Hello,

We sell outdoor gadgets online and want a camera quadcopter with propeller guards for families flying for the first time. Plan on 20,000 a year. It will retail at 99 euros, so we aim for about 30 euros ex works, without the hand controller and charger, which we already have.

Ready to fly, it should stay within 600 x 600 mm and 220 mm high, and under 750 g. Most of our returns start in the carton or with a wrongly fitted part. With its guards and propellers off, the craft must lie in a 340 x 340 mm tray, 220 mm deep. The packed carton must survive a 1 m drop with the battery in the craft. The buyer must be able to see which propeller goes where.

It runs on 7.4 V to suit our charger, at about 90 W, for 9 minutes. Even with a low battery, full throttle should lift 1.25 times its weight. Changing the battery must need no tools. It flies on dry days from short grass. The pilot must tell nose from tail at 30 m. A bump into a wall at 0.5 m/s should not bring a blade into contact with anything.

The camera is a 2 megapixel module that records 720p on a microSD card. The user must be able to aim it by hand from 15 degrees up to 40 degrees down, and it must stay 15 mm off the ground at every setting. The picture must not shake with the rotors. The craft must pass EN 62115, including a blocked propeller.

The maker has its own assembly lines and the usual suppliers of the toy and electronics trade: die casters, spring makers, circuit board houses, moulders of plastic and rubber, sheet metal and stamping shops, painters and platers, turning and gear shops, foam converters, and motor and battery dealers.

Regards

# The design

**What the brief sets**

I budget 620 g. The pieces add up to an estimated 690 g with leads, so every load below uses 690 g.
- Hover: 173 g of lift per rotor.
- Hard landing: three times the weight on one leg, 0.69 x 9.81 x 3 = 20 N.
- Energy: 90 W x 0.15 h = 13.5 Wh.
- Carton drop: the 104 g battery at an assumed 50 g pushes with 51 N.

**Rotors, width and flying time**

1. *Propellers of 230 mm on a 250 mm square.* For the same lift, ideal hover power goes with 1/diameter. Propellers of 150 mm would need about 1.5 times the power and cut 9 minutes to 6. At 265 mm the craft would be 620 mm wide, 20 mm too much, and its body 334 mm, which leaves only 6 mm in the tray. At 230 mm the tips of neighbouring rotors pass 20 mm apart.

2. *Four separate guards, on the outer side only.* A one-piece guard frame would be 550 mm wide and need a carton far wider than the tray. Closed rings would put two more rails between neighbouring rotors, where no wall reaches. Each guard is a PP rail about 5.6 mm wide on three spokes, held by a peg and two screws. The spokes' upturned ends stand about 20 mm clear of the blades. With 10 mm, I estimate that 6 N would bring a spoke to the blade: 0.03 J, or 0.3 m/s. Spokes 4.5 mm wide instead of 4 mm keep the longer guard as stiff, so 12 N over 20 mm absorbs 0.12 J, against 0.69 x 0.5² / 2 = 0.086 J at 0.5 m/s. The extra reach and width cost about 10 g on the four guards.

**Lifting 690 g cheaply**

3. *Brushed motors with one gear stage.* Brushless motors would need four three-phase controllers, which the price does not favour. I estimate hover at 4,000 rpm and 0.033 N m per rotor. The brushed motor gives 0.012 N m at its 7.5 A limit, so direct drive fails by nearly three times. Gears of 11 and 62 teeth give 5.64 to 1: 0.012 x 5.64 x 0.93 = 0.063 N m, against 0.052 N m at full throttle.

4. *Lift.* Full throttle at 7.4 V is about 5,000 rpm. As 4,000 rpm lifts 680 g, it gives 680 x (5,000/4,000)² = 1,060 g, or 1.54 times the weight. Scaled to 7 V it is about 1.4 times.

5. *One carrier holds each drive.* It is moulded in PA6-GF30, which keeps the 18.25 mm centre distance beside a warm motor. The 4 mm stainless shaft runs in two 684 bearings, 20 mm apart between centres. A clip under the lower bearing passes the lift, 2.6 N at full throttle on 7.4 V, into the carrier.

6. *The propeller nut tightens on steel.* Washer and lock nut seat on a shoulder of the shaft, 0.1 mm clear of the propeller hub, so plastic creep cannot loosen them. A flat carries the torque. The cap only covers the nut.

7. *Propeller hands are marked.* One dimple in the hub's top matches one pip on top of the arm, just inboard of the pod cover; two match two. The pips are 4 mm across and show while a propeller is fitted; on the underside they would be seen only with the craft turned over.

**A body that moulds once for four arms**

8. *Two ABS shells, parted at 140 mm height.* The lower one carries drives, boards, battery, camera and legs; the upper one closes it. A plate frame with separate covers would add pieces and screws. Set a quarter turn round, the upper shell would put every pip on the wrong arm, so a rib inside each of its arms then lands on a post in the lower shell and holds the seam 3.5 mm open. A half turn does no harm, as opposite arms have the same pips. Skins are 1.0 mm on the arms and 1.2 mm on crown, deck and bay, to hold the mass.

9. *Covers, lenses, legs, guards and drives are the same on all arms.* Only the propellers need two hands. Front propellers are orange and rear ones black; front and rear lights have boards of their own.

10. *PP legs, 119 mm high.* At full down tilt the camera's lowest point is 22 mm above the floor. PP bends in a hard landing where a stiffer plastic would crack sooner. The stress in a leg and its screws under the 20 N is still to be calculated.

**A steady camera without a servo**

11. *Tilt by hand.* A servo would add cost, mass and a radio channel. Two cheeks on the camera grip a lug, and a wing screw squeezes them. The ends of a slot stop the tilt at 20 degrees up and 45 down.

12. *Four hollow silicone dampers.* Bolted solid, the camera would take the rotors' 67 Hz directly. On the dampers I estimate that it rides near 30 Hz, less than half of that.

**Battery and wiring**

13. *A 14.8 Wh pack slides in from the tail.* A thumb latch opens the door. The pack has about 0.3 mm of play on each side; a foam pad presses it against a ribbed wall, which takes the 51 N when the carton lands nose first. In a drop on the tail the door, its pins and its latch must take it; their strength isn't worked out yet.

14. *One flight board.* An unchecked blocked motor would draw about 25 A. The processor limits each to 7.5 A and cuts all four if one stays blocked; a 10 A fuse stands behind it. Four times 7.5 A is the main plug's 30 A.

15. *Leads.* Motor pairs lie under clips in the arms and end in keyed plugs. The battery lead is clamped before its solder joints. The camera lead is laid sideways into a slit in the hanger, so its plugs need not pass through a hole.

**How the pieces are made**

- Shells, badge, covers, door, frame, lead clamp, wire clips, mount plate, hanger, camera case, bezel and caps: injection-moulded ABS, with draft, even walls and cored bosses. The caps are then tapped.
- Lenses: milky PC. Gears: acetal. Gear carriers: PA6-GF30. Guards, legs and propellers: PP. All are moulded.
- Dampers: pressed silicone. Door pad: die-cut foam. Flight board and light boards: FR4, etched and populated.
- Pinions: brass, turned and hobbed. Rotor shafts: turned, ground, with a milled flat.
- Lens ring: moulded ABS, chrome plated.
- Bought: motors, bearings, battery, camera module, plugs, sockets, switch, aerial, nuts, washers, shaft clips, pins, the wing screw, eight M2 motor screws and 95 tapping screws of 2 mm in three lengths.

**Order of assembly**

1. Fit lenses and light boards to the lower shell.
2. Build each drive: pinion on motor; clip and lower bearing on shaft; shaft into the carrier; then the upper bearing, the motor and its screws. Screw it down and press on the main gear.
3. Clip the motor leads. Fit switch, sockets, frame, flight board and lead clamp.
4. Close the upper shell with 16 screws from below. Add badge, pod covers and motor covers.
5. Slide in the battery and its joined plugs, and fit the door with its pins. Then add the camera's mount and the camera.
6. Fit the legs, then guards, propellers, washers, lock nuts and caps. For dispatch all but the legs lie loose in the carton, with a 5.5 mm spanner and a screwdriver.

For service, propellers and guards come off before the shells are parted; the guards' screws also close the pods' noses.

**Check against the brief**

- 600 x 600 x 220 mm: met, 550 x 550 x 197 mm over guards and caps.
- Tray: met, 299 x 299 x 191 mm.
- 750 g: not shown yet. The estimate of 690 g is 70 g over my own budget and leaves only 60 g, or 8 %, so a complete craft must be weighed before release.
- 7.4 V: met. 90 W for 9 minutes: to be tested. Hover at 690 g takes about 92 W, so 9 minutes use 13.8 Wh, or 93 % of a new pack, and an aged one will fall short. This stays open: the craft needs a pack of more than 2.0 Ah, or the buyer must say whether 9 minutes may hold for a new pack only.
- 1.25 times the weight: to be tested; about 1.4 calculated at 7 V, but only 1.25 at about 6.7 V. How far a low pack sags at full throttle must be found first.
- Tilt: met, 20 degrees up and 45 down. Ground clearance: met, 22 mm at the lowest setting.
- 2 megapixels and 720p on microSD: met by the bought module.
- Steady picture: to be tested.
- Battery change without tools: met, by a thumb latch and a plug that parts by hand.
- Propeller places: to be tested with buyers. Colours tell front from rear, and the pips on top of each arm tell left from right.
- Nose and tail at 30 m: to be tested.
- Bump at 0.5 m/s: to be tested. By estimate a guard absorbs 0.12 J over its 20 mm, against 0.086 J, provided the wall test shows that the spokes do not bend up into the blade first.
- Carton drop and EN 62115: to be tested. With the guards off for dispatch, the pods' noses lack the two screws that close them, so the packing must support them.
- 30 euros at 20,000 a year: not costed; pieces, moulds and assembly must be priced before release. Brushed geared drives, hand tilt and pieces shared by all arms serve it.
- Dry days and short grass: to be tested. The vents are open, so wet grass is a risk.

**To do next**

1. Weigh the guards and run them into a wall at 0.5 m/s with the rotors turning.
2. Let first-time buyers fit the propellers.

design.py (build123d, millimetres) builds the pieces and their assembly, and ends with product, the parts list, where each made piece names the folder of its shop programs. Its other words: bodies: what moves as one, the first standing still; joins: how the copies of a body hold; joints: a tree, each at 0 in the pose drawn; after: joints that move first; holds_by: the pair that keeps a setting, or hand, or load; loose: taken away before the rest moves; stops: copies that meet at the end of a range; couples: gears, screws, belts and cables; cables: drawn only; order: each copy with the way it comes from, and how far; show: about six seconds of the product at work; comes_out: pulls right out; limbs: a latch, tab or flap that bends as part of its piece; yearly: how many are made in a year; spec: the ratings, loads, sizes and flows of such a product; drives: what moves each axis; balances: it walks, flies, swims or balances. Part 1 of 3:

FILE: design.py
"""Camera quadcopter with propeller guards: four geared brushed drives, 7.4 V pack, tilting camera on dampers."""
from functools import cache
from math import acos, cos, hypot, pi, radians, sin, sqrt, tan

from build123d import *

# The nose points to -y. Pieces of an arm are drawn with the arm along +x (u along it, v across); z is height over the floor.

# ---- Layout
ARMS = {"front right": 225, "front left": 315, "rear left": 45, "rear right": 135}
BLADE_ANGLE = {"front right": -37, "front left": 46, "rear left": -45, "rear right": 39}  # to x, at rest
ROTOR_SPACING = 250
ROTOR_U = ROTOR_SPACING / sqrt(2)
HEIGHT = 197
WALL = 1.2  # crown, deck, bay and cases
SKIN = 1.0  # arms, covers, lenses and badge
THIN = 1.2  # ribs and the walls of bosses
CORNER_R, ROOT_R = WALL / 2, 0.4  # in the corners between walls, and at the roots of ribs and bosses
DRAFT = 1.0

# ---- Tapping screws of 2 mm and their bosses
SCREW_D, PILOT_D, CLEAR_D, BOSS_D, WELL_D = 2, 1.6, 2.3, 4.6, 4.6
SHORT, LONG = 6, 8

# ---- Shells
NOTCH, ARM_TAPER = 55, 0.148
UNDER, BAND_LOW, SEAM, BAND_TOP, CROWN = 134, 135.6, 140, 144.3, 157
BAND_CHAMFER, BAND_INSIDE_R = 1.7, 2.5  # the rounded inside thickens the rim, which leads the melt out to the pods
RIDGE = [(0, 37, CROWN), (33, 24.8, CROWN), (97, 1, 154.3), (ROTOR_U, 1, 147.8)]  # u, half width, height
POD_R, NOSE_U, NOSE_R, POD_TOP = 21, 183.5, 19.5, 144.5
TURRET_R, TURRET_TOP, TURRET_HOLE_R = 18.3, 150.2, 12.5
SHELL_SCREWS, SHELL_SCREW_Z = [(61, 31), (152, 17)], 136
TAB_U = (95, 125)
KEY_U, KEY_V, KEY_H = 110, 20, 3.5  # a post on one side of each lower arm and a rib on the other side of each upper one; they meet if the upper shell is a quarter turn out
DECK_Z, DECK_HALF, DECK_FLARE = 119, 51.3, 8
PAD_U, PAD_LOW, PAD_HIGH = 77.5, (29, 19), (45, 29)  # leg pad: length and width at the deck and at the arm
BAY_Z, BAY_TOP, BAY_BOTTOM, BAY_CORNER, BAY_EDGE = 102.4, (69, 101.6), (57, 95), 8, 3
ARM_VENT_U, ARM_VENT_V, ARM_VENT_PITCH, ARM_VENT = 71, 22.5, 7.8, (15.5, 1.8)
BAY_VENT_X, BAY_VENT_Y, BAY_VENT = 21.5, (-32.5, -6), (13.5, 1.6)
PIP_U, PIP_PITCH, PIP_D, PIP_H = 120, 7, 4, 0.6  # on the arms' ridges: one pip for an anticlockwise propeller, two for a clockwise one
MARK_PITCH, MARK_D = 3, 1.4  # dimples in the propellers' hubs
BADGE_R, BADGE_T, BADGE_RIM, BADGE_PEG_Y, BADGE_PEG_D = 31.5, 2, 2.8, 15, 3

# ---- Pod cover and motor cover
DOME = [(143, 20.1, 124.5, 7), (148, 19.9, 130.3, 6.8), (153, 19.4, 136.7, 6.5), (158, 18.3, 144.5, 6),
        (162.5, 16.1, 153, 5.5), (166, 12.7, 160.3, 5.2), (168, 8.8, 165.3, 5)]  # z, radius, tail's end, tail's radius
POCKET_ANGLES, POCKET_R, POCKET_W, POCKET_Z, POCKET_BACK = (38, -38, 108, -108), 15.7, 10.5, 155.3, 13.2
COWL_SLOTS, COWL_SLOT_W, COWL_SLOT_Z = [(150.5, 4.5), (155, 6), (159.5, 7.5)], 2, 153.5  # u, inner v
CUP_Z, CUP_U, CUP_R, CUP_NOSE_R, CUP_EDGE, CUP_DRAFT = 112.7, 162.8, 16.5, 13, 2.5, 2.5
CUP_SCREW, CUP_SCREW_Z = (162, 14.6), 132.6
CUP_VENT_U, CUP_VENT_PITCH, CUP_VENT_V, CUP_VENT = 155, 4.6, 6, (8, 1.7)

# ---- Lights
LENS_U, LENS_HALF, LENS_H = (94.5, 149.5), (22.7, 16), 3.6
LIGHT_U, LIGHT_SCREW_PITCH, LIGHT_BOARD, LIGHT_WINDOW = 123.5, 32, (41, 15, 0.8), (22, 24)
LIGHT_SEAT = UNDER + SKIN + 2.2
CLIP_T, CLIP_W, WIRE_V, LIGHT_PAD = 1.2, 5, 4.6, (-9, 1.5)

# ---- Drive
MODULE, PINION_TEETH, GEAR_TEETH, SHIFT = 0.5, 11, 62, 0.4
PINION_BACKLASH, GEAR_BACKLASH = 0.05, 0.1
RATIO = GEAR_TEETH / PINION_TEETH
CENTRES = MODULE * (PINION_TEETH + GEAR_TEETH) / 2
MOTOR_U, MOTOR_Z, MOTOR_D, MOTOR_FLATS, MOTOR_L = ROTOR_U - CENTRES, 142.5, 20, 15, 25
MOTOR_SHAFT_D, MOTOR_SHAFT_L, MOTOR_BOSS, MOTOR_HOLES = 2, 9.5, (6, 1.6), 12.3
PINION_WAY_D = 7.3  # the motor comes out downward with its pinion on
CARRIER_Z, CARRIER_T, CARRIER_R, CARRIER_SKIRT_Z = 139.8, 1.5, 15.8, 137.7
CARRIER_SCREW_R, CARRIER_SCREW_ANGLES = 11.5, (0, 100, -100)
TUBE_D, TUBE_LOW, TUBE_TOP = 12.6, 120, MOTOR_Z + CARRIER_T
BEARING_D, BEARING_W, BEARING_RING_D = 9, 4, 5.6  # 684: 4 x 9 x 4
PINION_Z, PINION_W, PINION_BORE = 144.4, 4.2, 1.98  # pressed onto the motor's plain shaft
GEAR_Z, GEAR_W, GEAR_RIM_R, GEAR_HUB_D, GEAR_SEAT_L = 144.8, 3, 13.2, 7.6, 8
END_PLAY, GEAR_PRESS, GEAR_GATE_X = 0.3, 0.08, -2.9
SHAFT_D, SHAFT_FLAT, SHAFT_Z, SHAFT_THREAD = 4, 1.5, 117.5, 3
CLIP_GROOVE_D, CLIP_GROOVE_W, E_CLIP_T = 3.2, 0.7, 0.6  # DIN 6799 3.2
HUB_Z, HUB_TOP, HUB_D = 169, 181, 14.5
SHOULDER_Z, THREAD_L, RELIEF_D, RELIEF_W = HUB_TOP + 0.1, 10, 2.3, 1.1  # lock nut and washer tighten on the shaft's shoulder, clear of the plastic hubs
WASHER = (3.1, 6, 1)  # DIN 988
NUT_Z = SHOULDER_Z + WASHER[2]
FLAT_FROM, THREAD_FROM = GEAR_Z + 1.4 - SHAFT_Z, SHOULDER_Z - SHAFT_Z
SHAFT_L = THREAD_FROM + THREAD_L
GROOVE_FROM = TUBE_LOW - E_CLIP_T - SHAFT_Z

# ---- Propeller and cap
PROP_R, BLADE_Z = 115, 174.8
BLADE = [(4, 10.6, 38, 3.2), (20, 21.6, 28, 2.6), (36, 24.8, 24.5, 2.2), (52, 22.5, 21.5, 1.9), (68, 19, 19, 1.7), (84, 16.1, 16.5, 1.5),
         (100, 13.9, 14.5, 1.35), (116, 12, 13, 1.2)]  # radius at even steps, width in plan, pitch angle, thickness
AEROFOIL = [(0, 0), (0.1, 0.7), (0.3, 1), (0.55, 0.85), (0.8, 0.45), (1, 0)]  # along the chord: share of the thickness
CAMBER, EDGE_LAND = 0.05, 0.8
CAP_Z = HUB_TOP + 0.3
CAP_D, CAP_H = 14, HEIGHT - CAP_Z
NUT_FLATS, NUT_H, LOCK_NUT_H = 5.5, 2.4, 4  # M3
CAP_SEAT, CAP_TAP_D, CAP_TAP_L, CAP_HOLE_L = NUT_Z + LOCK_NUT_H - CAP_Z, 2.5, 6, 7.5

# ---- Guard
RAIL_CENTRE, RAIL_R, RAIL_W, SPOKE_W = -12.5, 158.7, 5.8, 4.5  # the rail's centre lies inboard of the rotor
SIDE_SPOKE, SIDE_SPOKE_ANGLE = (19.5, 9), 63
GUARD_UPPER = [(30, 128.3, 0), (125.5, 140.4, 20), (RAIL_R - 9.5, 165, 15), (RAIL_R - 2.8, 176.3, 1.5)]  # radius, height, bend: top of spokes and rail; the spokes deepen toward their roots
GUARD_LOWER = [(30, 121, 0), (128, 134.8, 20), (RAIL_R - 6, 164.5, 15), (RAIL_R + 1, 176.3, 1)]
GUARD_EDGE, GUARD_RISE, GUARD_DRAFT, GUARD_HUB_Z, GUARD_WAIST, GUARD_TOP = 0.5, 4.5, 0.6, 121.5, 129, 188
GUARD_SCREW, GUARD_PEG_U, GUARD_PEG_D, GUARD_SEAT_Z, GUARD_HUB_WALL = (193, 11), 197, 3, 131.5, 2.1
GUARD_SCREW_L, NOSE_SEAT_Z = 10, 136  # the guard's screws pass through the lower shell into the upper one and close the pod's nose

# ---- Leg
LEG = [(120, 65.2, 90.1, 7.8), (102, 72.4, 97.5, 7.2), (84, 84.2, 102.8, 6.6), (66, 93, 106.8, 6.2), (48, 98.3, 110, 5.9),
       (30, 101.6, 112.4, 5.6), (12, 103.6, 114, 5.7)]  # z, inner u, outer u, half width
FOOT = [(0, 103, 120.6, 11.5), (2.2, 102.8, 121, 11.6), (13, 103.3, 114.2, 5.9)]
LEG_WALL, LEG_EDGE, LEG_DRAFT, LEG_RECESS_Z = 1.3, 1, 1.2, 15.6
PANEL_Z, PANEL_W, PANEL_DEPTH = (20, 111), 5.4, 0.5
LEG_SCREW_U, LEG_SCREW_Z, LEG_SEAT_DRAFT, LEG_PEG_D = (68.5, 86.5), 116.5, 0.6, 3.6

# ---- Battery, door, frame and flight board
VOLTS, BATTERY, BATTERY_Y, BATTERY_Z = 7.4, (35, 82, 19), 0, 103.9
PACK_PLAY, PACK_WALL_H, PACK_LEAD_Y = 0.3, 15, 18  # play beside the pack; the room above it lets the cells swell
DOOR_PAD, DOOR_PAD_CORNER, DOOR_PAD_Z = (30, 8, 8), 1, 109.2  # foam, squeezed by up to a quarter; it presses the pack against the wall in front
HINGE_Y, HINGE_PIN, KNURL_D, KNUCKLE_D, KNUCKLE_X = 28, (2, 10), 2.02, 5, (19, 23.6, 29)
SHELL_EYE_D, DOOR_EYE_D = HINGE_PIN[0], HINGE_PIN[0] + 0.2
DOOR_HALF, DOOR_TOP, DOOR_GAP, DOOR_TAPER, DOOR_OPEN = 25, 132, 0.25, 1.1, 114.5
LATCH_W, LATCH_SIDE_W, LATCH_SLOT, LATCH_T, LATCH_BARB, LATCH_PRESS = 10, 5.2, 1, 1.7, 0.8, 6.5
LATCH_FRONT_Y, LATCH_ROOT_Y, LATCH_TOP = 37.5, 41, DOOR_TOP - 0.1
THUMB_Z, THUMB_LEDGE, THUMB_TRAVEL = 122.5, 3.2, 2
FRAME_Z = 124.4
FRAME_TOP, FRAME_SEAT = FRAME_Z + WALL, FRAME_Z + 2
BOARD, BOARD_Y, BOARD_Z, BOARD_HOLES = (64, 64, 1.2), -10, 131, (56, 56)
BOARD_MIDDLE = 4  # behind the board's origin
POWER_Y, MOTOR_PLUG, MOTOR_PLUG_PITCH, MOTOR_PLUG_H = 9.5, (18.6, 5.2), 3.96, 16.5  # on the board: JST VH, four round (0, POWER_Y)
MOTOR_LIMIT = 7.5  # amperes, held by the processor
BATTERY_PADS = {"red": (2.5, 25.5), "black": (-2.5, 16.5)}
LEAD_D, LEAD_Z, LEAD_PINCH, CLAMP_Y, CLAMP_PITCH = 2.4, 141, 0.2, 31, 14
CLAMP_Z = LEAD_Z + LEAD_D / 2
XT30, XT30_PITCH, XT30_GRIP, XT30_AT = (10.2, 12, 5.2), 5, 7, (1, 41.5, 119.6)  # the pair lies loose, crosswise behind the pack
XT30_WAY, XT30_PULL = [0, cos(radians(16)), sin(radians(16))], 32  # out through the doorway, and up over the pack
LIGHT_PLUGS = {"front right": (-27.5, -16.5), "front left": (27.5, -16.5), "rear left": (27.5, -8.5), "rear right": (-27.5, -8.5)}
SWITCH_PLUG, JACK_PLUGS, AERIAL, AERIAL_L = (-21, 32.5), ((-12.5, 32.5), (12.5, 32.5)), (21, -24.5), 31
PORT_X, JACK_Y, JACK_FLANGE, JACK_NOSE_D, JACK_BARREL_D = -45, (3.5, -10), 7, 4.6, 5.4
FRAME_SCREWS = [*[(x, y) for x in (-39, 39) for y in (-27, 29)], (PORT_X, sum(JACK_Y) / 2)]  # the last takes the push of a jack plug
SWITCH_Y, SWITCH, SWITCH_THROW = 16, (5, 11, FRAME_Z - DECK_Z - WALL), 2.5

# ---- Camera and its mount
TILT_Y, TILT_Z, TILT_UP, TILT_DOWN = -2, 63, -20, 45
MOUNT_Z, HANGER_Z, PLATE_T, DAMPER_PITCH, MOUNT_SCREW_PITCH = 95, 87.5, 1.6, 38, 30
MOUNT_RIM = (28, DAMPER_PITCH + 4)
DAMPER_D, DAMPER_NECK_D, DAMPER_SHOULDER_R, DAMPER_HEAD = 8.6, 4.6, 2.6, (6.6, 1.5)
DAMPER_BORE_R, DAMPER_WALL = 1.8, 0.5  # hollow bulbs: the camera rides at about 30 Hz, half of the rotors' speed in hover
LUG, LUG_COLLAR, LUG_COLLAR_Z = (15, 13), (16.4, 14.2), 82.5
LUG_PAD, LUG_ROOM, LUG_TUBE_D, LUG_LEAD_Y = LUG[0] / 2, (12, 10.2), 4.8, TILT_Y + 3
LUG_SLIT_W, LUG_SLIT_Z, LUG_SLIT_Y = 3, 68, TILT_Y + 9  # the lead is laid in from the side
CHEEK_X, CHEEK_Z, CHEEK_LEAN = LUG_PAD + 0.05, TILT_Z - 5.5, 0.6
TILT_NUT_X, TILT_NUT_ROOM, TILT_RIB_Y = -CHEEK_X - WALL, 6.7, 3.35  # room from roof to post, and the ribs beside the nut
CAMERA_Z, CAMERA_W, CAMERA_CORNER, CAMERA_FRONT, CAMERA_BACK = 51, 36, 7, -26, 25
HOOD_R, HOOD_W = 18, 30
CASE_SCREWS, CASE_SCREW_Z = [(x, y) for x in (-11.5, 11.5) for y in (-20.3, 18.5)], 48.5
CASE_VENT_Y, CASE_VENT_PITCH, CASE_VENT_W = -13, 4.3, 1.6
CASE_PANEL, CASE_PANEL_AT, CASE_PANEL_DEPTH = (3.4, 29), (14.2, -2.5), 0.35
CARD_HOLDER, CARD_Z, CAMERA_SOCKET, CAMERA_SOCKET_Y = (14, 1.8, 14), 0.5, (7, 3.6, 3.2), 7.5
LAMP_AT, LAMP_D = (9, -14), 1.8
BEZEL_H, RING_R, SENSOR_Y, SENSOR_T, SENSOR_SCREW_PITCH = 8, (11.7, 13), -16.8, 1.2, 21
KNOB_X, TILT_SCREW_L = 18.1, 30


# ---------------------------------------------------------------- features used throughout
def slope(angle):
    return tan(radians(angle))


def both_sides(*spots):
    return [(u, side * v) for u, v in spots for side in (1, -1)]


def round_rotor(radius, angles):
    return [(ROTOR_U + radius * cos(radians(a)), radius * sin(radians(a))) for a in angles]


def half_width(u):
    corner = NOTCH / sqrt(2)
    return corner - ARM_TAPER * (u - corner)


def peg(d, z0, z1, spots=((0, 0),), draft=DRAFT, mode=Mode.ADD):
    """Round bosses or cored holes: d across at z0, narrowing by the draft toward z1."""
    height = abs(z1 - z0)
    radii = (d / 2, d / 2 - height * slope(draft))[::1 if z1 > z0 else -1]
    with Locations(*[(x, y, (z0 + z1) / 2) for x, y in spots]):
        Cone(*radii, height, mode=mode) if draft else Cylinder(d / 2, height, mode=mode)


def bore(d, z0, z1, spots=((0, 0),)):
    peg(d, z0, z1, spots, 0, Mode.SUBTRACT)


def pilot(z0, z1, spots):
    """Deep cored holes for tapping screws, which enter at z0."""
    peg(PILOT_D + 0.08, z0, z1, spots, 0.7, Mode.SUBTRACT)


def block(length, width, z0, z1, spots=((0, 0),), draft=DRAFT, corner=0, mode=Mode.ADD):
    """Ribs, pads or pockets: length by width at z0, narrowing by the draft toward z1."""
    with BuildPart() as one:
        for z, less in ((z0, 0), (z1, 2 * abs(z1 - z0) * slope(draft))):
            with BuildSketch(Plane.XY.offset(z)):
                RectangleRounded(length - less, width - less, corner - less / 2) if corner else Rectangle(length - less, width - less)
        loft(ruled=True)
    with Locations(*spots):
        add(one.part, mode=mode)


def edges_at(part, z):
    """The level edges at the height z."""
    return part.edges().filter_by(lambda edge: all(abs((edge @ along).Z - z) < 1e-4 for along in (0, 0.4, 0.7)))


def roots_at(part, z):
    """Where walls, ribs and bosses stand on the floor at the height z."""
    return [edge for face in part.faces().filter_by(Plane.XY).filter_by_position(Axis.Z, z - 1e-4, z + 1e-4) for wire in face.inner_wires() for edge in wire.edges()]


def boss(d, floor, top, spots):
    """Bosses, d across at the floor, with a radius at the root and a foot that is sunk in the floor."""
    with BuildPart() as one:
        peg(d + 3 * ROOT_R, floor, floor - SKIN / 4, draft=0)
        peg(d, floor, top)
        fillet(roots_at(one, floor), ROOT_R)
    with Locations(*spots):
        add(one.part)


def cross_pin(d, x0, x1, y, z, mode=Mode.ADD):
    with Locations(((x0 + x1) / 2, y, z)):
        Cylinder(d / 2, abs(x1 - x0), rotation=(0, 90, 0), mode=mode)


def turned(points, mode=Mode.ADD):
    """A body of revolution about z from (radius, z) points."""
    with BuildSketch(Plane.XZ) as profile:
        Polygon(*points, align=None)
    revolve(profile.sketch, Axis.Z, mode=mode)


def egg(u0, r0, u1, r1, z):
    """Two circles on the arm's axis and their tangents."""
    lean = (r0 - r1) / (u1 - u0)
    a, b = [(u + r * lean, r * sqrt(1 - lean ** 2)) for u, r in ((u0, r0), (u1, r1))]
    with BuildSketch(Plane.XY.offset(z)) as outline:
        with BuildLine():
            ThreePointArc(a, (u0 - r0, 0), (a[0], -a[1]))
            Line((a[0], -a[1]), (b[0], -b[1]))
            ThreePointArc((b[0], -b[1]), (u1 + r1, 0), b)
            Line(b, a)
        make_face()
    return outline.sketch


def d_hole(play, z0, z1, draft=0):
    """The seat on the rotor shaft and its flat."""
    with BuildSketch(Plane.XY.offset(z0)) as seat:
        Circle((SHAFT_D + play) / 2)
        with Locations((SHAFT_FLAT + play / 2 + 1, 0)):
            Rectangle(2, SHAFT_D, mode=Mode.SUBTRACT)
    extrude(seat.sketch, z1 - z0, taper=draft, mode=Mode.SUBTRACT)


def gear_outline(teeth, shift, backlash):
    """Involute teeth of 20 degrees, the first on +x."""
    pitch_r, pressure = MODULE * teeth / 2, radians(20)
    base, tip, root = pitch_r * cos(pressure), pitch_r + MODULE * (1 + shift), pitch_r - MODULE * (1.25 - shift)
    thickness = MODULE * (pi / 2 + 2 * shift * tan(pressure)) - backlash

    def flank(r, tooth, side):
        roll = acos(min(base / r, 1))
        angle = 2 * pi * tooth / teeth + side * (thickness / (2 * pitch_r) + tan(pressure) - pressure - tan(roll) + roll)
        return r * cos(angle), r * sin(angle)

    start = max(base, root)
    radii = (start, (start + tip) / 2, tip)
    with BuildSketch() as outline:
        with BuildLine():
            for k in range(teeth):
                ThreePointArc(*[flank(r, k, -1) for r in radii])
                Line(flank(tip, k, -1), flank(tip, k, 1))
                ThreePointArc(*[flank(r, k, 1) for r in radii[::-1]])
                gap = [flank(root, k, 1), flank(root, k + 1, -1)]
                Polyline(*([flank(start, k, 1), *gap, flank(start, k + 1, -1)] if start > root else gap))
        make_face()
    return outline.sketch


# ---------------------------------------------------------------- shells
def arm_section(points, u, corner):
    with BuildSketch(Plane.YZ.offset(u)) as section:
        Polygon(*points, *[(-v, z) for v, z in points[::-1]], align=None)
        if corner:
            fillet(section.vertices().sort_by(Axis.Y)[2:], corner)
    return section.sketch


def drum(d, z0, z1, u, draft, corner):
    """A round of a pod, on the arm's axis; corner rounds its top."""
    with BuildPart() as one:
        peg(d, z0, z1, [(u, 0)], draft)
        if corner:
            fillet(edges_at(one, z1), corner)
    return one.part


def four_arms(arm):
    """One arm, mitred at 45 degrees and mirrored into all four quarters."""
    with BuildPart() as quarter:
        with BuildSketch(Plane.XY.offset(BAY_Z)):
            Polygon((0, 0), (2 * ROTOR_U, -2 * ROTOR_U), (2 * ROTOR_U, 2 * ROTOR_U), align=None)
        extrude(amount=HEIGHT - BAY_Z)
        add(arm, mode=Mode.INTERSECT)
    with BuildPart() as star:
        add(quarter.part, rotation=(0, 0, 45))
        mirror(about=Plane.YZ)
        mirror(about=Plane.XZ)
    return star.part


@cache
def upper_arm(inset=0):
    """The faceted top of one arm, from the seam up; with an inset, the room inside it, which is rounded and leaves the crown thicker."""
    low, corner = SEAM - 4 * bool(inset), CORNER_R * bool(inset)
    with BuildPart() as arm:
        loft([arm_section([(half_width(u) - inset + (SEAM - low) * slope(2), low),
                           (half_width(u) - inset - (BAND_TOP - 0.8 * inset - SEAM) * slope(2), BAND_TOP - 0.8 * inset),
                           (crown - 0.3 * inset, top - inset * (WALL / SKIN if top == CROWN else 1))], u, corner) for u, crown, top in RIDGE], ruled=True)
        for u, r in ((ROTOR_U, POD_R), (NOSE_U, NOSE_R)):
            add(drum(2 * (r - inset + (SEAM - low) * slope(2)), low, POD_TOP - inset, u, 2, corner))
    return arm.part


@cache
def upper_form(inset=0):
    with BuildPart() as arm:
        add(upper_arm(inset))
        add(drum(2 * (TURRET_R - inset), SEAM + 1, TURRET_TOP - inset, ROTOR_U, DRAFT, CORNER_R * bool(inset)))  # gear housing
        if not inset:
            fillet(arm.edges(Select.NEW), SKIN / 2)
    return arm.part


def make_upper_shell():
    posts = round_rotor(POCKET_R, POCKET_ANGLES)
    with BuildPart() as bosses:
        peg(BOSS_D, SHELL_SCREW_Z + WALL, CROWN, both_sides(*SHELL_SCREWS), -DRAFT)
        block(2.2, 4, SEAM + 0.5, CROWN, both_sides(*[(u, v + 3) for u, v in SHELL_SCREWS]), -DRAFT)
        peg(BOSS_D, NOSE_SEAT_Z, CROWN, both_sides(GUARD_SCREW), -DRAFT)
        block(6, THIN, SEAM + 0.5, CROWN, both_sides((GUARD_SCREW[0] + 4, GUARD_SCREW[1])), -DRAFT)
        block(THIN, 4, SEAM, CROWN, [(KEY_U, KEY_V)], -DRAFT)  # key
        add(upper_form(SKIN / 2), mode=Mode.INTERSECT)
    with BuildPart() as arm:
        add(upper_form())
        add(upper_form(SKIN), mode=Mode.SUBTRACT)
        add(bosses.part)
        bore(PILOT_D, SHELL_SCREW_Z, SHELL_SCREW_Z + SHORT + 1, both_sides(*SHELL_SCREWS))
        pilot(NOSE_SEAT_Z, POD_TOP - SKIN, both_sides(GUARD_SCREW))
        # opening for the gear's hub and the motor's screws, and posts for the pod cover
        bore(2 * TURRET_HOLE_R, POD_TOP, CROWN, [(ROTOR_U, 0)])
        block(CENTRES, MOTOR_HOLES + 5, POD_TOP, CROWN, [(MOTOR_U + 4, 0)], -DRAFT, 3, Mode.SUBTRACT)
        peg(BOSS_D, TURRET_TOP - SKIN / 2, POCKET_Z - SKIN, posts)
        bore(PILOT_D, POD_TOP, POCKET_Z, posts)
    with BuildPart() as shell:
        add(four_arms(arm.part))
        bore(BADGE_PEG_D + 0.2, CROWN - 3, CROWN, both_sides((0, BADGE_PEG_Y)))
        (near, _, high), (far, _, low) = RIDGE[-2:]
        for k in range(2):  # pips
            u = PIP_U + k * PIP_PITCH
            ridge = high + (low - high) * (u - near) / (far - near)
            pips = [Vector(u, 0).rotate(Axis.Z, angle) for i, angle in enumerate(ARMS.values()) if i % 2 >= k]
            peg(PIP_D, ridge - SKIN / 2, ridge + PIP_H, [(pip.X, pip.Y) for pip in pips], 15)
    return shell.part


def make_badge():
    with BuildPart() as badge:
        for z, r in ((0, BADGE_R), (0.8, BADGE_R - 0.05), (BADGE_T, BADGE_R - 1.8)):
            with BuildSketch(Plane.XY.offset(z)):
                RegularPolygon(r, 8)
        loft(ruled=True)
        with BuildSketch():  # hollow behind, where it also clears the shell's gate mark
            RegularPolygon(BADGE_R - BADGE_RIM, 8)
        extrude(amount=BADGE_T - SKIN, taper=30, mode=Mode.SUBTRACT)
        peg(BADGE_PEG_D + 0.07, BADGE_T - SKIN, -2.5, both_sides((0, BADGE_PEG_Y)), 2)
    return badge.part


def bay_size(z, inset=0):
    share = (z - BAY_Z) / (DECK_Z - BAY_Z)
    return [low + share * (top - low) - 2 * inset * 1.05 for low, top in zip(BAY_BOTTOM, BAY_TOP)]


def band_section(plane, half, skin):
    """Half a section of the lower shell's floor and rim, half wide at the seam; with a skin, of the room inside."""
    high = SEAM + 4 * bool(skin)
    rim = [(half - skin - (SEAM - z) * slope(2), z) for z in (high, UNDER + skin if skin else BAND_LOW)]
    with BuildSketch(plane) as section:
        Polygon(*([] if skin else [(half - BAND_CHAMFER, UNDER)]), *rim[::-1], (0, high), (0, UNDER + skin), align=None)
        if skin:
            fillet(section.vertices().sort_by_distance(rim[1])[0], BAND_INSIDE_R)
    return section.sketch


@cache
def lower_arm(inset=0):
    """One arm with its pod, its leg pad and the deck, from the seam down; with the deck's inset, the rounded room inside."""
    skin = inset * SKIN / WALL
    with BuildPart() as deck:
        for z, (length, width) in ((DECK_Z + inset, PAD_LOW), (UNDER + inset + 0.2, PAD_HIGH)):
            with BuildSketch(Plane.XY.offset(z)):
                with Locations((PAD_U, 0)):
                    SlotOverall(length - 1.8 * inset, width - 1.8 * inset)
        loft(ruled=True)
        side = 2 * (DECK_HALF - inset + inset * slope(DECK_FLARE))
        block(side, side, DECK_Z + inset, BAND_LOW + 0.4 * inset + 0.5, [Rot(0, 0, 45)], -DECK_FLARE)
        if inset:
            fillet(edges_at(deck, DECK_Z + inset), CORNER_R)
    with BuildPart() as arm:
        extrude(band_section(Plane.YZ, half_width(0), skin), ROTOR_U * hypot(1, ARM_TAPER), dir=Vector(1, -ARM_TAPER, 0).normalized())
        split(bisect_by=Plane.ZX)
        mirror(about=Plane.XZ)
        for u, r in ((ROTOR_U, POD_R), (NOSE_U, NOSE_R)):
            revolve(band_section(Plane.XZ.shift_origin((u, 0, 0)), r, skin), Axis((u, 0, 0), (0, 0, 1)))
        add(deck.part)
        if not inset:
            fillet(arm.edges(Select.NEW).filter_by(lambda edge: abs(edge.center().Z - UNDER) < 1e-4), CORNER_R)
    return arm.part


@cache
def bay_form(inset=0):
    with BuildPart() as bay:
        for z in (BAY_Z + inset, DECK_Z + inset + 0.2):
            with BuildSketch(Plane.XY.offset(z)):
                RectangleRounded(*bay_size(z, inset), BAY_CORNER - inset)
        loft(ruled=True)
        fillet(bay.faces().sort_by(Axis.Z)[0].edges(), BAY_EDGE - inset)
    return bay.part


def rear_face(z):
    """Where the deck's tail wall lies in y."""
    return DECK_HALF + (z - DECK_Z) * slope(DECK_FLARE)


def light_screws():
    return [(LIGHT_U + side * LIGHT_SCREW_PITCH / 2, 0) for side in (-1, 1)]


def mount_screws():
    return [(0, TILT_Y + side * MOUNT_SCREW_PITCH / 2) for side in (-1, 1)]


def lower_arm_shell():
    floor, deck, carrier_screws = UNDER + SKIN, DECK_Z + WALL, round_rotor(CARRIER_SCREW_R, CARRIER_SCREW_ANGLES)
    cover_screws, leg_screws = both_sides(CUP_SCREW), [(u, 0) for u in LEG_SCREW_U]
    with BuildPart() as inside:  # bosses, and the tabs that locate the upper shell
        boss(WELL_D + 2 * THIN, floor, SHELL_SCREW_Z + WALL, both_sides(*SHELL_SCREWS))
        boss(BOSS_D + 0.2, floor, CARRIER_Z, carrier_screws)
        peg(BOSS_D + 0.2, UNDER, CARRIER_Z, cover_screws)  # these and the next two stand in the rim's fillet
        peg(BOSS_D + 0.2, UNDER, NOSE_SEAT_Z, both_sides(GUARD_SCREW))
        peg(GUARD_PEG_D + 2 * THIN, UNDER, UNDER + 4, [(GUARD_PEG_U, 0)])
        boss(BOSS_D + 2 * THIN, floor, LIGHT_SEAT, light_screws())
        boss(BOSS_D + 0.2, deck, DECK_Z + LONG - 1, leg_screws)
        boss(LEG_PEG_D + 2 * THIN, deck, DECK_Z + 4.5, [(PAD_U, 0)])
        block(1.5, 4, UNDER, SEAM - 0.2, both_sides(*[(u, half_width(u) - SKIN - 1.5) for u in TAB_U]))
        block(1.1, 2.5, SEAM - 0.2, SEAM + 2, both_sides(*[(u, half_width(u) - SKIN - 1.8) for u in TAB_U]))
        block(THIN, 4, UNDER, SEAM + KEY_H, [(KEY_U, -KEY_V)])  # key
        add(lower_arm(WALL / 2), mode=Mode.INTERSECT)
    with BuildPart() as arm:
        add(lower_arm())
        add(lower_arm(WALL), mode=Mode.SUBTRACT)
        add(inside.part)
        peg(WELL_D, UNDER - 1, SHELL_SCREW_Z, both_sides(*SHELL_SCREWS), mode=Mode.SUBTRACT)
        bore(CLEAR_D, UNDER, SEAM, both_sides(*SHELL_SCREWS, GUARD_SCREW))
        bore(PILOT_D, UNDER + 0.8, SEAM, carrier_screws)
        bore(PILOT_D, UNDER, SEAM, cover_screws)
        bore(PILOT_D, DECK_Z, DECK_Z + LONG, leg_screws)
        bore(LEG_PEG_D + 0.2, DECK_Z, DECK_Z + LONG, [(PAD_U, 0)])
        bore(GUARD_PEG_D + 0.2, UNDER, SEAM, [(GUARD_PEG_U, 0)])
        bore(BOSS_D + 0.3, UNDER, LIGHT_SEAT, light_screws())
        with BuildSketch(Plane.XY.offset(UNDER - 0.1)):  # vents, then the openings for the light and the drive
            with Locations(*[Location((ARM_VENT_U + k * ARM_VENT_PITCH, side * ARM_VENT_V), side * 110) for k in range(3) for side in (1, -1)]):
                SlotOverall(*ARM_VENT)
            with Locations((LIGHT_U, 0)):
                RectangleRounded(*LIGHT_WINDOW, 2)
            with Locations((MOTOR_U - 1.2, 0)):
                RectangleRounded(20, MOTOR_D + 1.6, 6)
            with Locations((ROTOR_U, 0)):
                Circle(TUBE_D / 2 + 0.1)
        extrude(amount=SKIN + 0.6, mode=Mode.SUBTRACT)
    return arm.part


def bay_shell():
    floor, front = BAY_Z + WALL, BATTERY_Y - BATTERY[1] / 2
    with BuildPart() as guides:  # for the pack; in a crash its whole end bears on the ribbed wall in front
        block(BAY_TOP[0], 2 * BAY_TOP[1], floor, BAY_Z)
        block(1.4, 68, BAY_Z, floor + 12, [(side * (BATTERY[0] / 2 + PACK_PLAY + 0.6), -17) for side in (-1, 1)], 0.7)
        block(BATTERY[0] + 2 * PACK_PLAY + 1, 1.4, BAY_Z, floor + PACK_WALL_H, [(0, front - 0.7)], 0.6)
        block(1.3, 10, BAY_Z, floor + PACK_WALL_H - 1, [(x, front - 5.6) for x in (-7, 7)], 0.6)
        fillet(roots_at(guides, floor), ROOT_R)
        block(1.2, 70, BAY_Z, BATTERY_Z, [(x, -10) for x in (-12, 12)])
        add(bay_form(WALL / 2), mode=Mode.INTERSECT)
    with BuildPart() as bay:
        add(bay_form())
        block(*[size + 2 * CORNER_R - 0.25 for size in BAY_TOP], DECK_Z, DECK_Z + 0.2, corner=BAY_CORNER)  # a strip of the deck, to blend into
        fillet(roots_at(bay, DECK_Z), CORNER_R - 0.1)
        add(bay_form(WALL), mode=Mode.SUBTRACT)
        add(guides.part)
        with BuildSketch(Plane.XY.offset(BAY_Z)):
            with Locations(*[(side * BAY_VENT_X, y) for side in (-1, 1) for y in BAY_VENT_Y]):
                SlotOverall(*BAY_VENT, rotation=90)
        extrude(amount=WALL, mode=Mode.SUBTRACT)
        # doorway and hinge knuckles
        block(2 * BAY_TOP[0], 60, DECK_Z + 1, BAY_Z - 1, [(0, HINGE_Y + 30.1)], -0.7, mode=Mode.SUBTRACT)
        for side in (-1, 1):
            cross_pin(KNUCKLE_D + 0.6, side * (KNUCKLE_X[0] - 0.3), side * (KNUCKLE_X[1] + 0.3), HINGE_Y, BAY_Z, Mode.SUBTRACT)
            cross_pin(KNUCKLE_D, side * (KNUCKLE_X[1] + 0.3), side * KNUCKLE_X[2], HINGE_Y, BAY_Z)
            block(KNUCKLE_X[2] - KNUCKLE_X[1] - 0.3, KNUCKLE_D / 2, BAY_Z, BAY_Z + 3.6, [(side * (sum(KNUCKLE_X[1:]) + 0.3) / 2, HINGE_Y - KNUCKLE_D / 4)], 0)
            cross_pin(SHELL_EYE_D, side * KNUCKLE_X[1], side * BAY_TOP[0], HINGE_Y, BAY_Z, Mode.SUBTRACT)
        # bosses and centring peg for the camera's mount
        peg(BOSS_D + 0.2, BAY_Z + 0.5, MOUNT_Z + PLATE_T, mount_screws())
        bore(PILOT_D, MOUNT_Z, BAY_Z, mount_screws())
        peg(4.2, BAY_Z + 0.5, MOUNT_Z + 0.3)
    return bay.part


def make_lower_shell():
    deck, jacks = DECK_Z + WALL, [(PORT_X, y) for y in JACK_Y]
    with BuildPart() as on_deck:  # the frame's bosses, and nests for the switch and the sockets
        boss(BOSS_D + 0.2, deck, FRAME_Z, FRAME_SCREWS[:-1])
        peg(BOSS_D + 0.2, DECK_Z + WALL / 2, FRAME_Z, FRAME_SCREWS[-1:])  # it leans on the nests
        for (length, width), spots in (((JACK_FLANGE, JACK_FLANGE), jacks), (SWITCH[:2], [(PORT_X, SWITCH_Y)])):
            block(length + 2.2, width + 2.2, deck, deck + 2, spots, 0)
            block(length + 0.2, width + 0.2, deck, deck + 2, spots, 0, mode=Mode.SUBTRACT)
    with BuildPart() as openings:
        add(bay_form(WALL))
        block(2 * (DOOR_HALF + DOOR_GAP), 12, DOOR_TOP + DOOR_GAP, DECK_Z - 1, [(0, DECK_HALF)], -DRAFT)
        block(2.8, 3.5 + SWITCH_THROW, DECK_Z - 1, deck, [(PORT_X, SWITCH_Y)], 0)
        peg(JACK_NOSE_D + 0.2, DECK_Z - 1, deck, jacks, 0)
    with BuildPart() as shell:
        add(four_arms(lower_arm_shell()))
        add(openings.part, mode=Mode.SUBTRACT)
        add([bay_shell(), on_deck.part])
        bore(PILOT_D, DECK_Z + 0.7, FRAME_Z, FRAME_SCREWS)
    return shell.part


# ---------------------------------------------------------------- covers and lights
@cache
def dome_form(inset=0):
    with BuildPart() as dome:
        loft([egg(tail + r + inset * (1 - rise), r - 0.7 * inset, ROTOR_U, radius - inset * (1 - 0.7 * rise ** 3), z - inset * rise)
              for k, (z, radius, tail, r) in enumerate(DOME) for rise in [k / (len(DOME) - 1)]])
    return dome.part


def screw_pockets(grown=0):
    """Cuts the four pockets of the dome; grown, with their walls."""
    with BuildPart() as one:
        block(12, POCKET_W + 2 * grown, POCKET_Z - grown, HUB_Z, [(6 - grown, 0)], -DRAFT, 1.5 + grown)
        fillet(edges_at(one, POCKET_Z - grown), ROOT_R + grown / 2)
    with Locations((ROTOR_U, 0)), Locations(*[Rot(0, 0, a) * Pos(POCKET_BACK, 0) for a in POCKET_ANGLES]):
        add(one.part, mode=Mode.SUBTRACT)


@cache
def dome_room(inset):
    with BuildPart() as room:
        add(dome_form(inset))
        screw_pockets(inset)
        fillet(room.edges(Select.NEW), SKIN / 2)
    return room.part


def make_pod_cover():
    with BuildPart() as cover:
        add(dome_form())
        add(dome_room(SKIN), mode=Mode.SUBTRACT)
        add(upper_arm().moved(Pos(0, 0, 0.1)), mode=Mode.SUBTRACT)
        screw_pockets()
        block(COWL_SLOT_W, 14, COWL_SLOT_Z, HUB_Z, both_sides(*[(u, v + 7) for u, v in COWL_SLOTS]), -DRAFT, 0.8, Mode.SUBTRACT)
        bore(CLEAR_D, POCKET_Z - 2, POCKET_Z, round_rotor(POCKET_R, POCKET_ANGLES))
        bore(GEAR_HUB_D + 2, HUB_Z - 4, HUB_Z, [(ROTOR_U, 0)])
    return cover.part


@cache
def cup_form(inset=0):
    with BuildPart() as cup:
        loft([egg(CUP_U, CUP_R - step, ROTOR_U, CUP_NOSE_R - step, z) for z in (CUP_Z + inset, UNDER + bool(inset))
              for step in [inset + (UNDER - z) * slope(CUP_DRAFT)]], ruled=True)
        fillet(cup.faces().sort_by(Axis.Z)[0].edges(), CUP_EDGE - inset)
        peg(WELL_D + 2 * inset, CUP_SCREW_Z + inset, CUP_Z - 1, both_sides(CUP_SCREW), -DRAFT, Mode.SUBTRACT)
    return cup.part


def make_motor_cover():
    with BuildPart() as cover:
        add(cup_form())
        add(cup_form(SKIN), mode=Mode.SUBTRACT)
        peg(WELL_D + 1, CUP_SCREW_Z, UNDER, both_sides(CUP_SCREW), 0)
        bore(CLEAR_D, CUP_SCREW_Z, UNDER, both_sides(CUP_SCREW))
        with BuildSketch(Plane.XY.offset(CUP_Z)):
            with Locations(*[Location((CUP_VENT_U + k * CUP_VENT_PITCH, side * (CUP_VENT_V - 0.15 * k)), side * 62) for k in range(6) for side in (1, -1)]):
                SlotOverall(*CUP_VENT)
        extrude(amount=SKIN + 0.3, mode=Mode.SUBTRACT)
    return cover.part


def lens_outline(z, inset=0):
    with BuildSketch(Plane.XY.offset(z)) as outline:
        (u0, u1), (v0, v1) = LENS_U, LENS_HALF
        Polygon((u0 + inset, inset - v0), (u1 - inset, inset - v1), (u1 - inset, v1 - inset), (u0 + inset, v0 - inset), align=None)
        with Locations((PAD_U + (PAD_HIGH[0] - PAD_HIGH[1]) / 2, 0)):
            Circle(PAD_HIGH[1] / 2 + 1 + inset, mode=Mode.SUBTRACT)
        with Locations((CUP_U, 0)):
            Circle(CUP_R + 0.4 + inset, mode=Mode.SUBTRACT)
        fillet(outline.vertices(), 3.2 - inset)
    return outline.sketch


def make_light_lens():
    low = UNDER - LENS_H
    with BuildPart() as hollow:
        extrude(lens_outline(low + SKIN, THIN), LENS_H)
        fillet(edges_at(hollow, low + SKIN), SKIN / 2)
    with BuildPart() as lens:
        extrude(lens_outline(low), LENS_H)
        fillet(lens.faces().sort_by(Axis.Z)[0].edges(), 1)
        add(hollow.part, mode=Mode.SUBTRACT)
        peg(BOSS_D, low + SKIN / 2, LIGHT_SEAT, light_screws())
        pilot(LIGHT_SEAT, low + 0.7, light_screws())
    return lens.part


def make_light_board():
    with BuildPart() as board:
        with BuildSketch():
            Rectangle(*LIGHT_BOARD[:2])
            with GridLocations(LIGHT_SCREW_PITCH, 1, 2, 1):
                Circle(1.1, mode=Mode.SUBTRACT)
        extrude(amount=LIGHT_BOARD[2])
    return board.part


def make_wire_clip():  # a saddle over the two motor leads
    half = [(WIRE_V - 1.2, 0), (WIRE_V - 1.1, 2), (WIRE_V + 1.1, 2), (WIRE_V + 1.2, 0), (WIRE_V + 2.5, 0), (WIRE_V + 2.3, 2 + THIN),
            (WIRE_V - 2.2, 2 + THIN), (WIRE_V - 2.3, CLIP_T)]
    with BuildPart() as clip:
        with BuildSketch(Plane.YZ):
            Polygon(*half, *[(-v, z) for v, z in half[::-1]], align=None)
        extrude(amount=CLIP_W / 2, both=True)
        block(CLIP_W, 20, 0, 4, mode=Mode.INTERSECT)
        bore(CLEAR_D, 0, CLIP_T)
    return clip.part


# ---------------------------------------------------------------- drive
def motor_outline(z, grown=0):
    with BuildSketch(Plane.XY.offset(z)) as outline:
        Circle(MOTOR_D / 2 + grown)
        Rectangle(MOTOR_FLATS + 2 * grown, 2 * MOTOR_D, mode=Mode.INTERSECT)
    return outline.sketch


def make_gear_carrier():
    """About the rotor's axis; the motor hangs at -x."""
    plate_top, at_motor = CARRIER_Z + CARRIER_T, Pos(-CENTRES, 0)
    with BuildPart() as carrier:
        peg(2 * CARRIER_R, CARRIER_SKIRT_Z, plate_top)
        peg(2 * (CARRIER_R - THIN), CARRIER_SKIRT_Z, CARRIER_Z, mode=Mode.SUBTRACT)
        extrude(at_motor * motor_outline(CARRIER_SKIRT_Z, 1.6), TUBE_TOP - CARRIER_SKIRT_Z, taper=DRAFT)
        extrude(at_motor * motor_outline(CARRIER_SKIRT_Z, 0.13), MOTOR_Z - CARRIER_SKIRT_Z, taper=DRAFT, mode=Mode.SUBTRACT)  # centres the can
        block(4, 13, CARRIER_SKIRT_Z, MOTOR_Z, [(-CENTRES - MOTOR_FLATS / 2 - 1, 0)], mode=Mode.SUBTRACT)  # way for the leads
        peg(TUBE_D, CARRIER_Z, TUBE_LOW)
        peg(TUBE_D, CARRIER_Z, TUBE_TOP)
        peg(7.8, TUBE_LOW, TUBE_TOP, draft=0.6, mode=Mode.SUBTRACT)
        bore(BEARING_D - 0.04, TUBE_LOW, TUBE_LOW + BEARING_W)
        bore(BEARING_D - 0.04, TUBE_TOP - BEARING_W, TUBE_TOP)
        chamfer([e for e in carrier.edges().filter_by(GeomType.CIRCLE) if abs(e.radius - BEARING_D / 2) < 0.05
                 and not TUBE_LOW + 1 < e.center().Z < TUBE_TOP - 1], 0.3)
        bore(PINION_WAY_D, MOTOR_Z, TUBE_TOP, [(-CENTRES, 0)])
        bore(CLEAR_D, MOTOR_Z, TUBE_TOP, both_sides((-CENTRES, MOTOR_HOLES / 2)))
        bore(CLEAR_D, CARRIER_Z, plate_top, [(u - ROTOR_U, v) for u, v in round_rotor(CARRIER_SCREW_R, CARRIER_SCREW_ANGLES)])
    return carrier.part


def make_motor():
    """Can, end bell and solder tags of a 130-size motor; its face is z = 0."""
    with BuildPart() as motor:
        extrude(motor_outline(-MOTOR_L), MOTOR_L)
        peg(MOTOR_BOSS[0], 0, MOTOR_BOSS[1], draft=0)
        peg(10, -MOTOR_L, -MOTOR_L - 2, draft=0)
        block(2, 1.8, -MOTOR_L + 1, -MOTOR_L + 1.4, both_sides((-MOTOR_FLATS / 2 - 0.8, 3)), 0)
        bore(MOTOR_SHAFT_D + 0.04, -MOTOR_L, MOTOR_BOSS[1])
        bore(13, -MOTOR_L + 5, -4.5)
        bore(2, -3.8, 0, both_sides((0, MOTOR_HOLES / 2)))
    return motor.part


def make_motor_armature():
    with BuildPart() as armature:
        peg(MOTOR_SHAFT_D, -MOTOR_L + 0.1, MOTOR_SHAFT_L, draft=0)
        peg(12.4, -MOTOR_L + 5.1, -4.6, draft=0)
    return armature.part


def make_pinion():
    with BuildPart() as pinion:
        extrude(gear_outline(PINION_TEETH, SHIFT, PINION_BACKLASH), PINION_W)
        bore(PINION_BORE, 0, PINION_W)
        chamfer(pinion.edges().filter_by(GeomType.CIRCLE).filter_by(lambda e: abs(e.radius - PINION_BORE / 2) < 0.001), 0.2)
    return pinion.part


def make_main_gear():
    """Six spokes, and a long hub that carries the propeller; z = 0 is the underside of the teeth."""
    foot, top, shoulder = TUBE_TOP + END_PLAY - GEAR_Z, HUB_Z - GEAR_Z, SHAFT_Z + FLAT_FROM - GEAR_Z
    with BuildPart() as gear:
        extrude(gear_outline(GEAR_TEETH, -SHIFT, GEAR_BACKLASH), GEAR_W)
        bore(2 * GEAR_RIM_R, 0, 0.7)
        bore(2 * GEAR_RIM_R, GEAR_W - 0.7, GEAR_W)
        with PolarLocations(8.7, 6):
            bore(6.2, 0, GEAR_W)
        peg(GEAR_HUB_D, GEAR_W / 2, top, draft=0.6)
        peg(GEAR_HUB_D, GEAR_W / 2, 0)
        peg(BEARING_RING_D + 0.4, 0, foot)
        bore(SHAFT_D - GEAR_PRESS, foot, shoulder)
        d_hole(-GEAR_PRESS, shoulder, GEAR_SEAT_L)
        peg(SHAFT_D + 0.1, GEAR_SEAT_L, top, draft=-0.6, mode=Mode.SUBTRACT)
        turned([(0, foot), (SHAFT_D / 2 + 0.25, foot), (SHAFT_D / 2 - 0.05, foot + 0.3), (0, foot + 0.3)], Mode.SUBTRACT)
    return gear.part


def make_rotor_shaft():
    r, thread, groove = SHAFT_D / 2, SHAFT_THREAD / 2, CLIP_GROOVE_D / 2
    with BuildPart() as shaft:
        turned([(0, 0), (r - 0.3, 0), (r, 0.3), (r, GROOVE_FROM), (groove, GROOVE_FROM), (groove, GROOVE_FROM + CLIP_GROOVE_W),
                (r, GROOVE_FROM + CLIP_GROOVE_W), (r, THREAD_FROM - 0.1), (r - 0.1, THREAD_FROM), (RELIEF_D / 2, THREAD_FROM),
                (RELIEF_D / 2, THREAD_FROM + RELIEF_W), (thread, THREAD_FROM + RELIEF_W), (thread, SHAFT_L - 0.4), (thread - 0.4, SHAFT_L), (0, SHAFT_L)])
        block(2, 2 * SHAFT_D, FLAT_FROM, THREAD_FROM, [(SHAFT_FLAT + 1, 0)], 0, mode=Mode.SUBTRACT)
    return shaft.part


def make_bearing_inner():
    with BuildPart() as ring:
        peg(BEARING_RING_D, 0, BEARING_W, draft=0)
        bore(SHAFT_D, 0, BEARING_W)
    return ring.part


def make_bearing_outer():
    inner, lip, outer = BEARING_RING_D / 2 + 0.05, 3.75, BEARING_D / 2
    with BuildPart() as ring:
        turned([(lip, 0), (outer, 0), (outer, BEARING_W), (lip, BEARING_W), (lip, BEARING_W - 0.3), (inner, BEARING_W - 0.3), (inner, 0.3), (lip, 0.3)])
    return ring.part


def make_e_clip():
    with BuildPart() as clip:
        with BuildSketch():
            Circle(3.5)
            Circle(CLIP_GROOVE_D / 2, mode=Mode.SUBTRACT)
            Polygon((0, -1.2), (4, -1.7), (4, 1.7), (0, 1.2), align=None, mode=Mode.SUBTRACT)
        extrude(amount=E_CLIP_T)
    return clip.part

# ---------------------------------------------------------------- propeller and cap
def blade_line(width, pitch, thickness, side):
    """From the leading edge at +y back: the upper (1) or lower (-1) face, or the camber line (0)."""
    return [(width * (0.5 - s), BLADE_Z - HUB_Z + width * (slope(pitch) * (0.5 - s) + CAMBER * (4 * s * (1 - s) - 0.6))
             + side * (EDGE_LAND + (thickness - EDGE_LAND) * share) / 2) for s, share in AEROFOIL]


@cache
def propeller_form():
    """Turns anticlockwise, seen from above; z = 0 is the hub's underside."""
    height, waist = HUB_TOP - HUB_Z, BLADE_Z - HUB_Z
    with BuildPart() as blade:
        for radius, *row in BLADE:
            upper, lower = blade_line(*row, 1), blade_line(*row, -1)
            with BuildSketch(Plane.YZ.offset(radius)):
                with BuildLine():
                    Spline(*upper)
                    Line(upper[-1], lower[-1])
                    Spline(*lower[::-1])
                    Line(lower[0], upper[0])
                make_face()
        loft()
        with BuildSketch():  # rounded tip
            with Locations((PROP_R, 0)):
                Rectangle(8, 30)
            with Locations((PROP_R - 10, 0)):
                RectangleRounded(20, BLADE[-1][1] + 1, 4.5, mode=Mode.SUBTRACT)
        extrude(amount=height, mode=Mode.SUBTRACT)
    with BuildPart() as propeller:
        peg(HUB_D, waist, height, draft=2)
        peg(HUB_D, waist, 0, draft=2)
        with PolarLocations(0, 2):
            add(blade.part)
        turned([(3.7, 0), (5.5, 0), (5.3, height - 2.5), (3.9, height - 2.5)], Mode.SUBTRACT)  # cored hub
        d_hole(0.24, 0, height, 0.6)
        block(2.4, 2.2, 0, 0.6, [(GEAR_GATE_X, 0)], 0, mode=Mode.SUBTRACT)  # clears the gear's gate mark
    return propeller.part


def hand_marks(count):
    """As many dimples in the hub's top as there are pips on its arm."""
    height = HUB_TOP - HUB_Z
    peg(MARK_D, height, height - 0.4, [(5, (k - (count - 1) / 2) * MARK_PITCH) for k in range(count)], 15, Mode.SUBTRACT)


def make_propeller_ccw():
    with BuildPart() as propeller:
        add(propeller_form())
        hand_marks(1)
    return propeller.part


def make_propeller_cw():
    with BuildPart() as propeller:
        add(mirror(propeller_form(), Plane.XZ, mode=Mode.PRIVATE))
        hand_marks(2)
    return propeller.part


def cap_blank():
    with BuildPart() as cap:
        with BuildSketch(Plane.XZ):
            with BuildLine():
                Polyline((0.3, CAP_H), (0, CAP_H), (0, 0), (CAP_D / 2, 0), (CAP_D / 2 - 0.05, 1.2))
                ThreePointArc((CAP_D / 2 - 0.05, 1.2), (5.3, 8.7), (1.2, CAP_H - 0.6))
                ThreePointArc((1.2, CAP_H - 0.6), (0.8, CAP_H - 0.2), (0.3, CAP_H))
            make_face()
        revolve(axis=Axis.Z)
        turned([(0, 0), (5.8, 0), (5.25, CAP_SEAT), (4.1, 8.4), (3, 8.4), (2.9, CAP_SEAT), (0, CAP_SEAT)], Mode.SUBTRACT)  # cored round a tapped boss
        bore(CAP_TAP_D, CAP_SEAT, CAP_SEAT + CAP_HOLE_L)
    return cap.part


def make_cap():
    """It hides the lock nut, and is screwed down onto it by hand."""
    with BuildPart() as cap:
        add(cap_blank())
        bore(SHAFT_THREAD, CAP_SEAT, CAP_SEAT + CAP_TAP_L)
    return cap.part


# ---------------------------------------------------------------- guard and leg
def guard_plan(z):
    """The guard's outline and one of its two windows, seen from above at the height z."""
    grown = (z - GUARD_HUB_Z) * slope(GUARD_DRAFT)
    spoke, rail = SPOKE_W / 2 + grown, (GUARD_TOP - z) * slope(GUARD_DRAFT)
    far = lambda p: hypot(p.X, p.Y) > RAIL_R / 2

    def beyond_spoke(side, offset):
        with Locations(Pos(SIDE_SPOKE[0], side * SIDE_SPOKE[1]) * Rot(0, 0, side * SIDE_SPOKE_ANGLE) * Pos(0, side * (RAIL_R + offset))):
            Rectangle(4 * RAIL_R, 2 * RAIL_R, mode=Mode.SUBTRACT)

    with BuildSketch(Plane.XY.offset(z)) as window:
        with Locations((RAIL_CENTRE, 0)):
            Circle(RAIL_R - RAIL_W + rail)
        beyond_spoke(1, -spoke)
        with Locations((0, spoke - RAIL_R)):
            Rectangle(4 * RAIL_R, 2 * RAIL_R, mode=Mode.SUBTRACT)
        with Locations((NOSE_U - ROTOR_U, 0)):
            Circle(NOSE_R - 1.6 + grown, mode=Mode.SUBTRACT)
        fillet(window.vertices().filter_by(far), 7.5 - grown)
        fillet(window.vertices().filter_by(lambda p: not far(p)), 2 - grown)
    with BuildSketch(Plane.XY.offset(z)) as outline:
        with Locations((RAIL_CENTRE, 0)):
            Circle(RAIL_R - rail)
        for side in (1, -1):
            beyond_spoke(side, spoke)
        with Locations((NOSE_U - ROTOR_U, 0)):
            Circle(NOSE_R - 2.4 - grown, mode=Mode.SUBTRACT)
        fillet(outline.vertices().filter_by(far), 11.3 + grown)
    return outline.sketch, window.sketch


@cache
def guard_bowl(line):
    """All that lies under one of the spokes' lines, turned about the rail's centre and rising outward."""
    with BuildPart() as bowl:
        with BuildSketch(Plane.XZ) as profile:
            Polygon((0, BAY_Z - 30), (1.5 * RAIL_R, BAY_Z - 30), (1.5 * RAIL_R, line[-1][1]), *[row[:2] for row in line[::-1]], (0, line[0][1]), align=None)
            for radius, z, bend in line[1:]:
                fillet(profile.vertices().sort_by_distance((radius, z))[0], bend)
        revolve(axis=Axis.Z)
    return bowl.part.rotate(Axis.Z, 180).moved(Pos(RAIL_CENTRE, 0)).rotate(Axis((SIDE_SPOKE[0], 0, GUARD_UPPER[-1][1]), (0, -1, 0)), GUARD_RISE)


def guard_hub(inset, *heights):
    """Sections of the crescent under the pod's nose, which hugs the motor cover; it is widest at the spokes' top."""
    for z in heights:
        less = inset + (z - GUARD_WAIST if inset else abs(z - GUARD_WAIST)) * slope(DRAFT)
        with BuildSketch(Plane.XY.offset(z)) as crescent:
            with Locations((NOSE_U - ROTOR_U, 0)):
                Circle(NOSE_R - 0.6 - less)
            Circle(CUP_NOSE_R + 0.2 + less, mode=Mode.SUBTRACT)
            with Locations((-NOSE_R + 9 + less, 0)):
                Rectangle(2 * NOSE_R, 4 * NOSE_R, mode=Mode.SUBTRACT)
            fillet(crescent.vertices(), 0.8 if inset else 1.5)
        yield crescent.sketch


def make_guard():
    """About the rotor's axis, the middle spoke along +x."""
    outlines, windows = zip(guard_plan(GUARD_HUB_Z - 3), guard_plan(GUARD_TOP))
    with BuildPart() as guard:
        loft(outlines, ruled=True)
        window = loft(windows, ruled=True, mode=Mode.SUBTRACT)
        mirror(window, Plane.XZ, mode=Mode.SUBTRACT)
        add(guard_bowl(tuple(GUARD_UPPER)), mode=Mode.INTERSECT)
        add(guard_bowl(tuple(GUARD_LOWER)), mode=Mode.SUBTRACT)
        flanks = guard.faces().filter_by(lambda face: abs(face.normal_at().Z) < 0.05).edges()
        tops = guard.faces().filter_by(lambda face: face.normal_at().Z > 0.05).edges()
        under_rail = flanks.filter_by(lambda e: e.length > RAIL_R / 2 and abs(hypot(e.center().X - RAIL_CENTRE, e.center().Y) - RAIL_R + RAIL_W) < 1)
        fillet([e for e in flanks if (e in tops or e in under_rail) and hypot(e.center().X, e.center().Y) > GUARD_UPPER[0][0]], GUARD_EDGE)
        loft(list(guard_hub(0, GUARD_HUB_Z - 1, GUARD_WAIST, UNDER)), ruled=True)
        loft(list(guard_hub(GUARD_HUB_WALL, GUARD_HUB_Z - 3, GUARD_SEAT_Z)), ruled=True, mode=Mode.SUBTRACT)  # cored
        peg(GUARD_PEG_D, UNDER, UNDER + 3, [(GUARD_PEG_U - ROTOR_U, 0)])
        bore(CLEAR_D, GUARD_SEAT_Z, UNDER, both_sides((GUARD_SCREW[0] - ROTOR_U, GUARD_SCREW[1])))
    return guard.part


def leg_section(z, inner, outer, half, nose, edge=LEG_EDGE):
    """Flat toward the body and round outside; the sides narrow outward by the draft."""
    narrow = half - (outer - inner) * slope(LEG_DRAFT)
    with BuildSketch(Plane.XY.offset(z)) as section:
        Polygon((inner, -half), (outer, -narrow), (outer, narrow), (inner, half), align=None)
        fillet(section.vertices().group_by(Axis.X)[-1], nose * narrow)
        fillet(section.vertices().group_by(Axis.X)[0], edge)
    return section.sketch


@cache
def leg_form():
    with BuildPart() as form:
        loft([leg_section(*row, 0.62) for row in LEG])
        loft([leg_section(*row, 0.85) for row in FOOT], ruled=True)
        block(4 * PAD_U, PAD_U, 0, DECK_Z, draft=0, mode=Mode.INTERSECT)
    return form.part


def leg_seat(u):
    """The height of the recess's roof, on which the screws bear."""
    return LEG_SCREW_Z - (u - LEG_SCREW_U[0]) * slope(LEG_SEAT_DRAFT)


def foot_room(inset=LEG_WALL):
    """The foot is cored from its sole."""
    with BuildPart() as room:
        loft([leg_section(z, inner + inset, outer - 1.2 * inset, half - 1.2 * inset, 0.85, 0.5) for z, inner, outer, half in ((0, *FOOT[0][1:]), FOOT[-1])], ruled=True)
    return room.part


def make_leg():
    """A channel that is open toward the body, with a sunk panel outside."""
    near, far = LEG[0][1] - 5, FOOT[0][2]
    with BuildPart() as recess:
        loft([leg_section(z, inner - 3, outer - 1.2 * LEG_WALL, half - LEG_WALL, 0.5) for z, inner, outer, half in LEG])
        with BuildSketch(Plane.XZ):
            Polygon((near, LEG_RECESS_Z - 1), (far, LEG_RECESS_Z + 0.3), (far, leg_seat(far)), (near, leg_seat(near)), align=None)
        extrude(amount=PAD_U, both=True, mode=Mode.INTERSECT)
    with BuildPart() as panel:
        with BuildSketch(Plane.YZ.offset(far)):
            with Locations((0, sum(PANEL_Z) / 2)):
                SlotOverall(PANEL_Z[1] - PANEL_Z[0], PANEL_W, rotation=90)
        extrude(amount=near - far)
        add(leg_form().moved(Pos(-PANEL_DEPTH, 0, 0)), mode=Mode.SUBTRACT)
    with BuildPart() as leg:
        add(leg_form())
        add([recess.part, foot_room(), panel.solids().sort_by(Axis.X)[-1]], mode=Mode.SUBTRACT)
        peg(LEG_PEG_D, DECK_Z, DECK_Z + 3, [(PAD_U, 0)])
        bore(CLEAR_D, LEG_SCREW_Z - 1, DECK_Z, [(u, 0) for u in LEG_SCREW_U])
    return leg.part
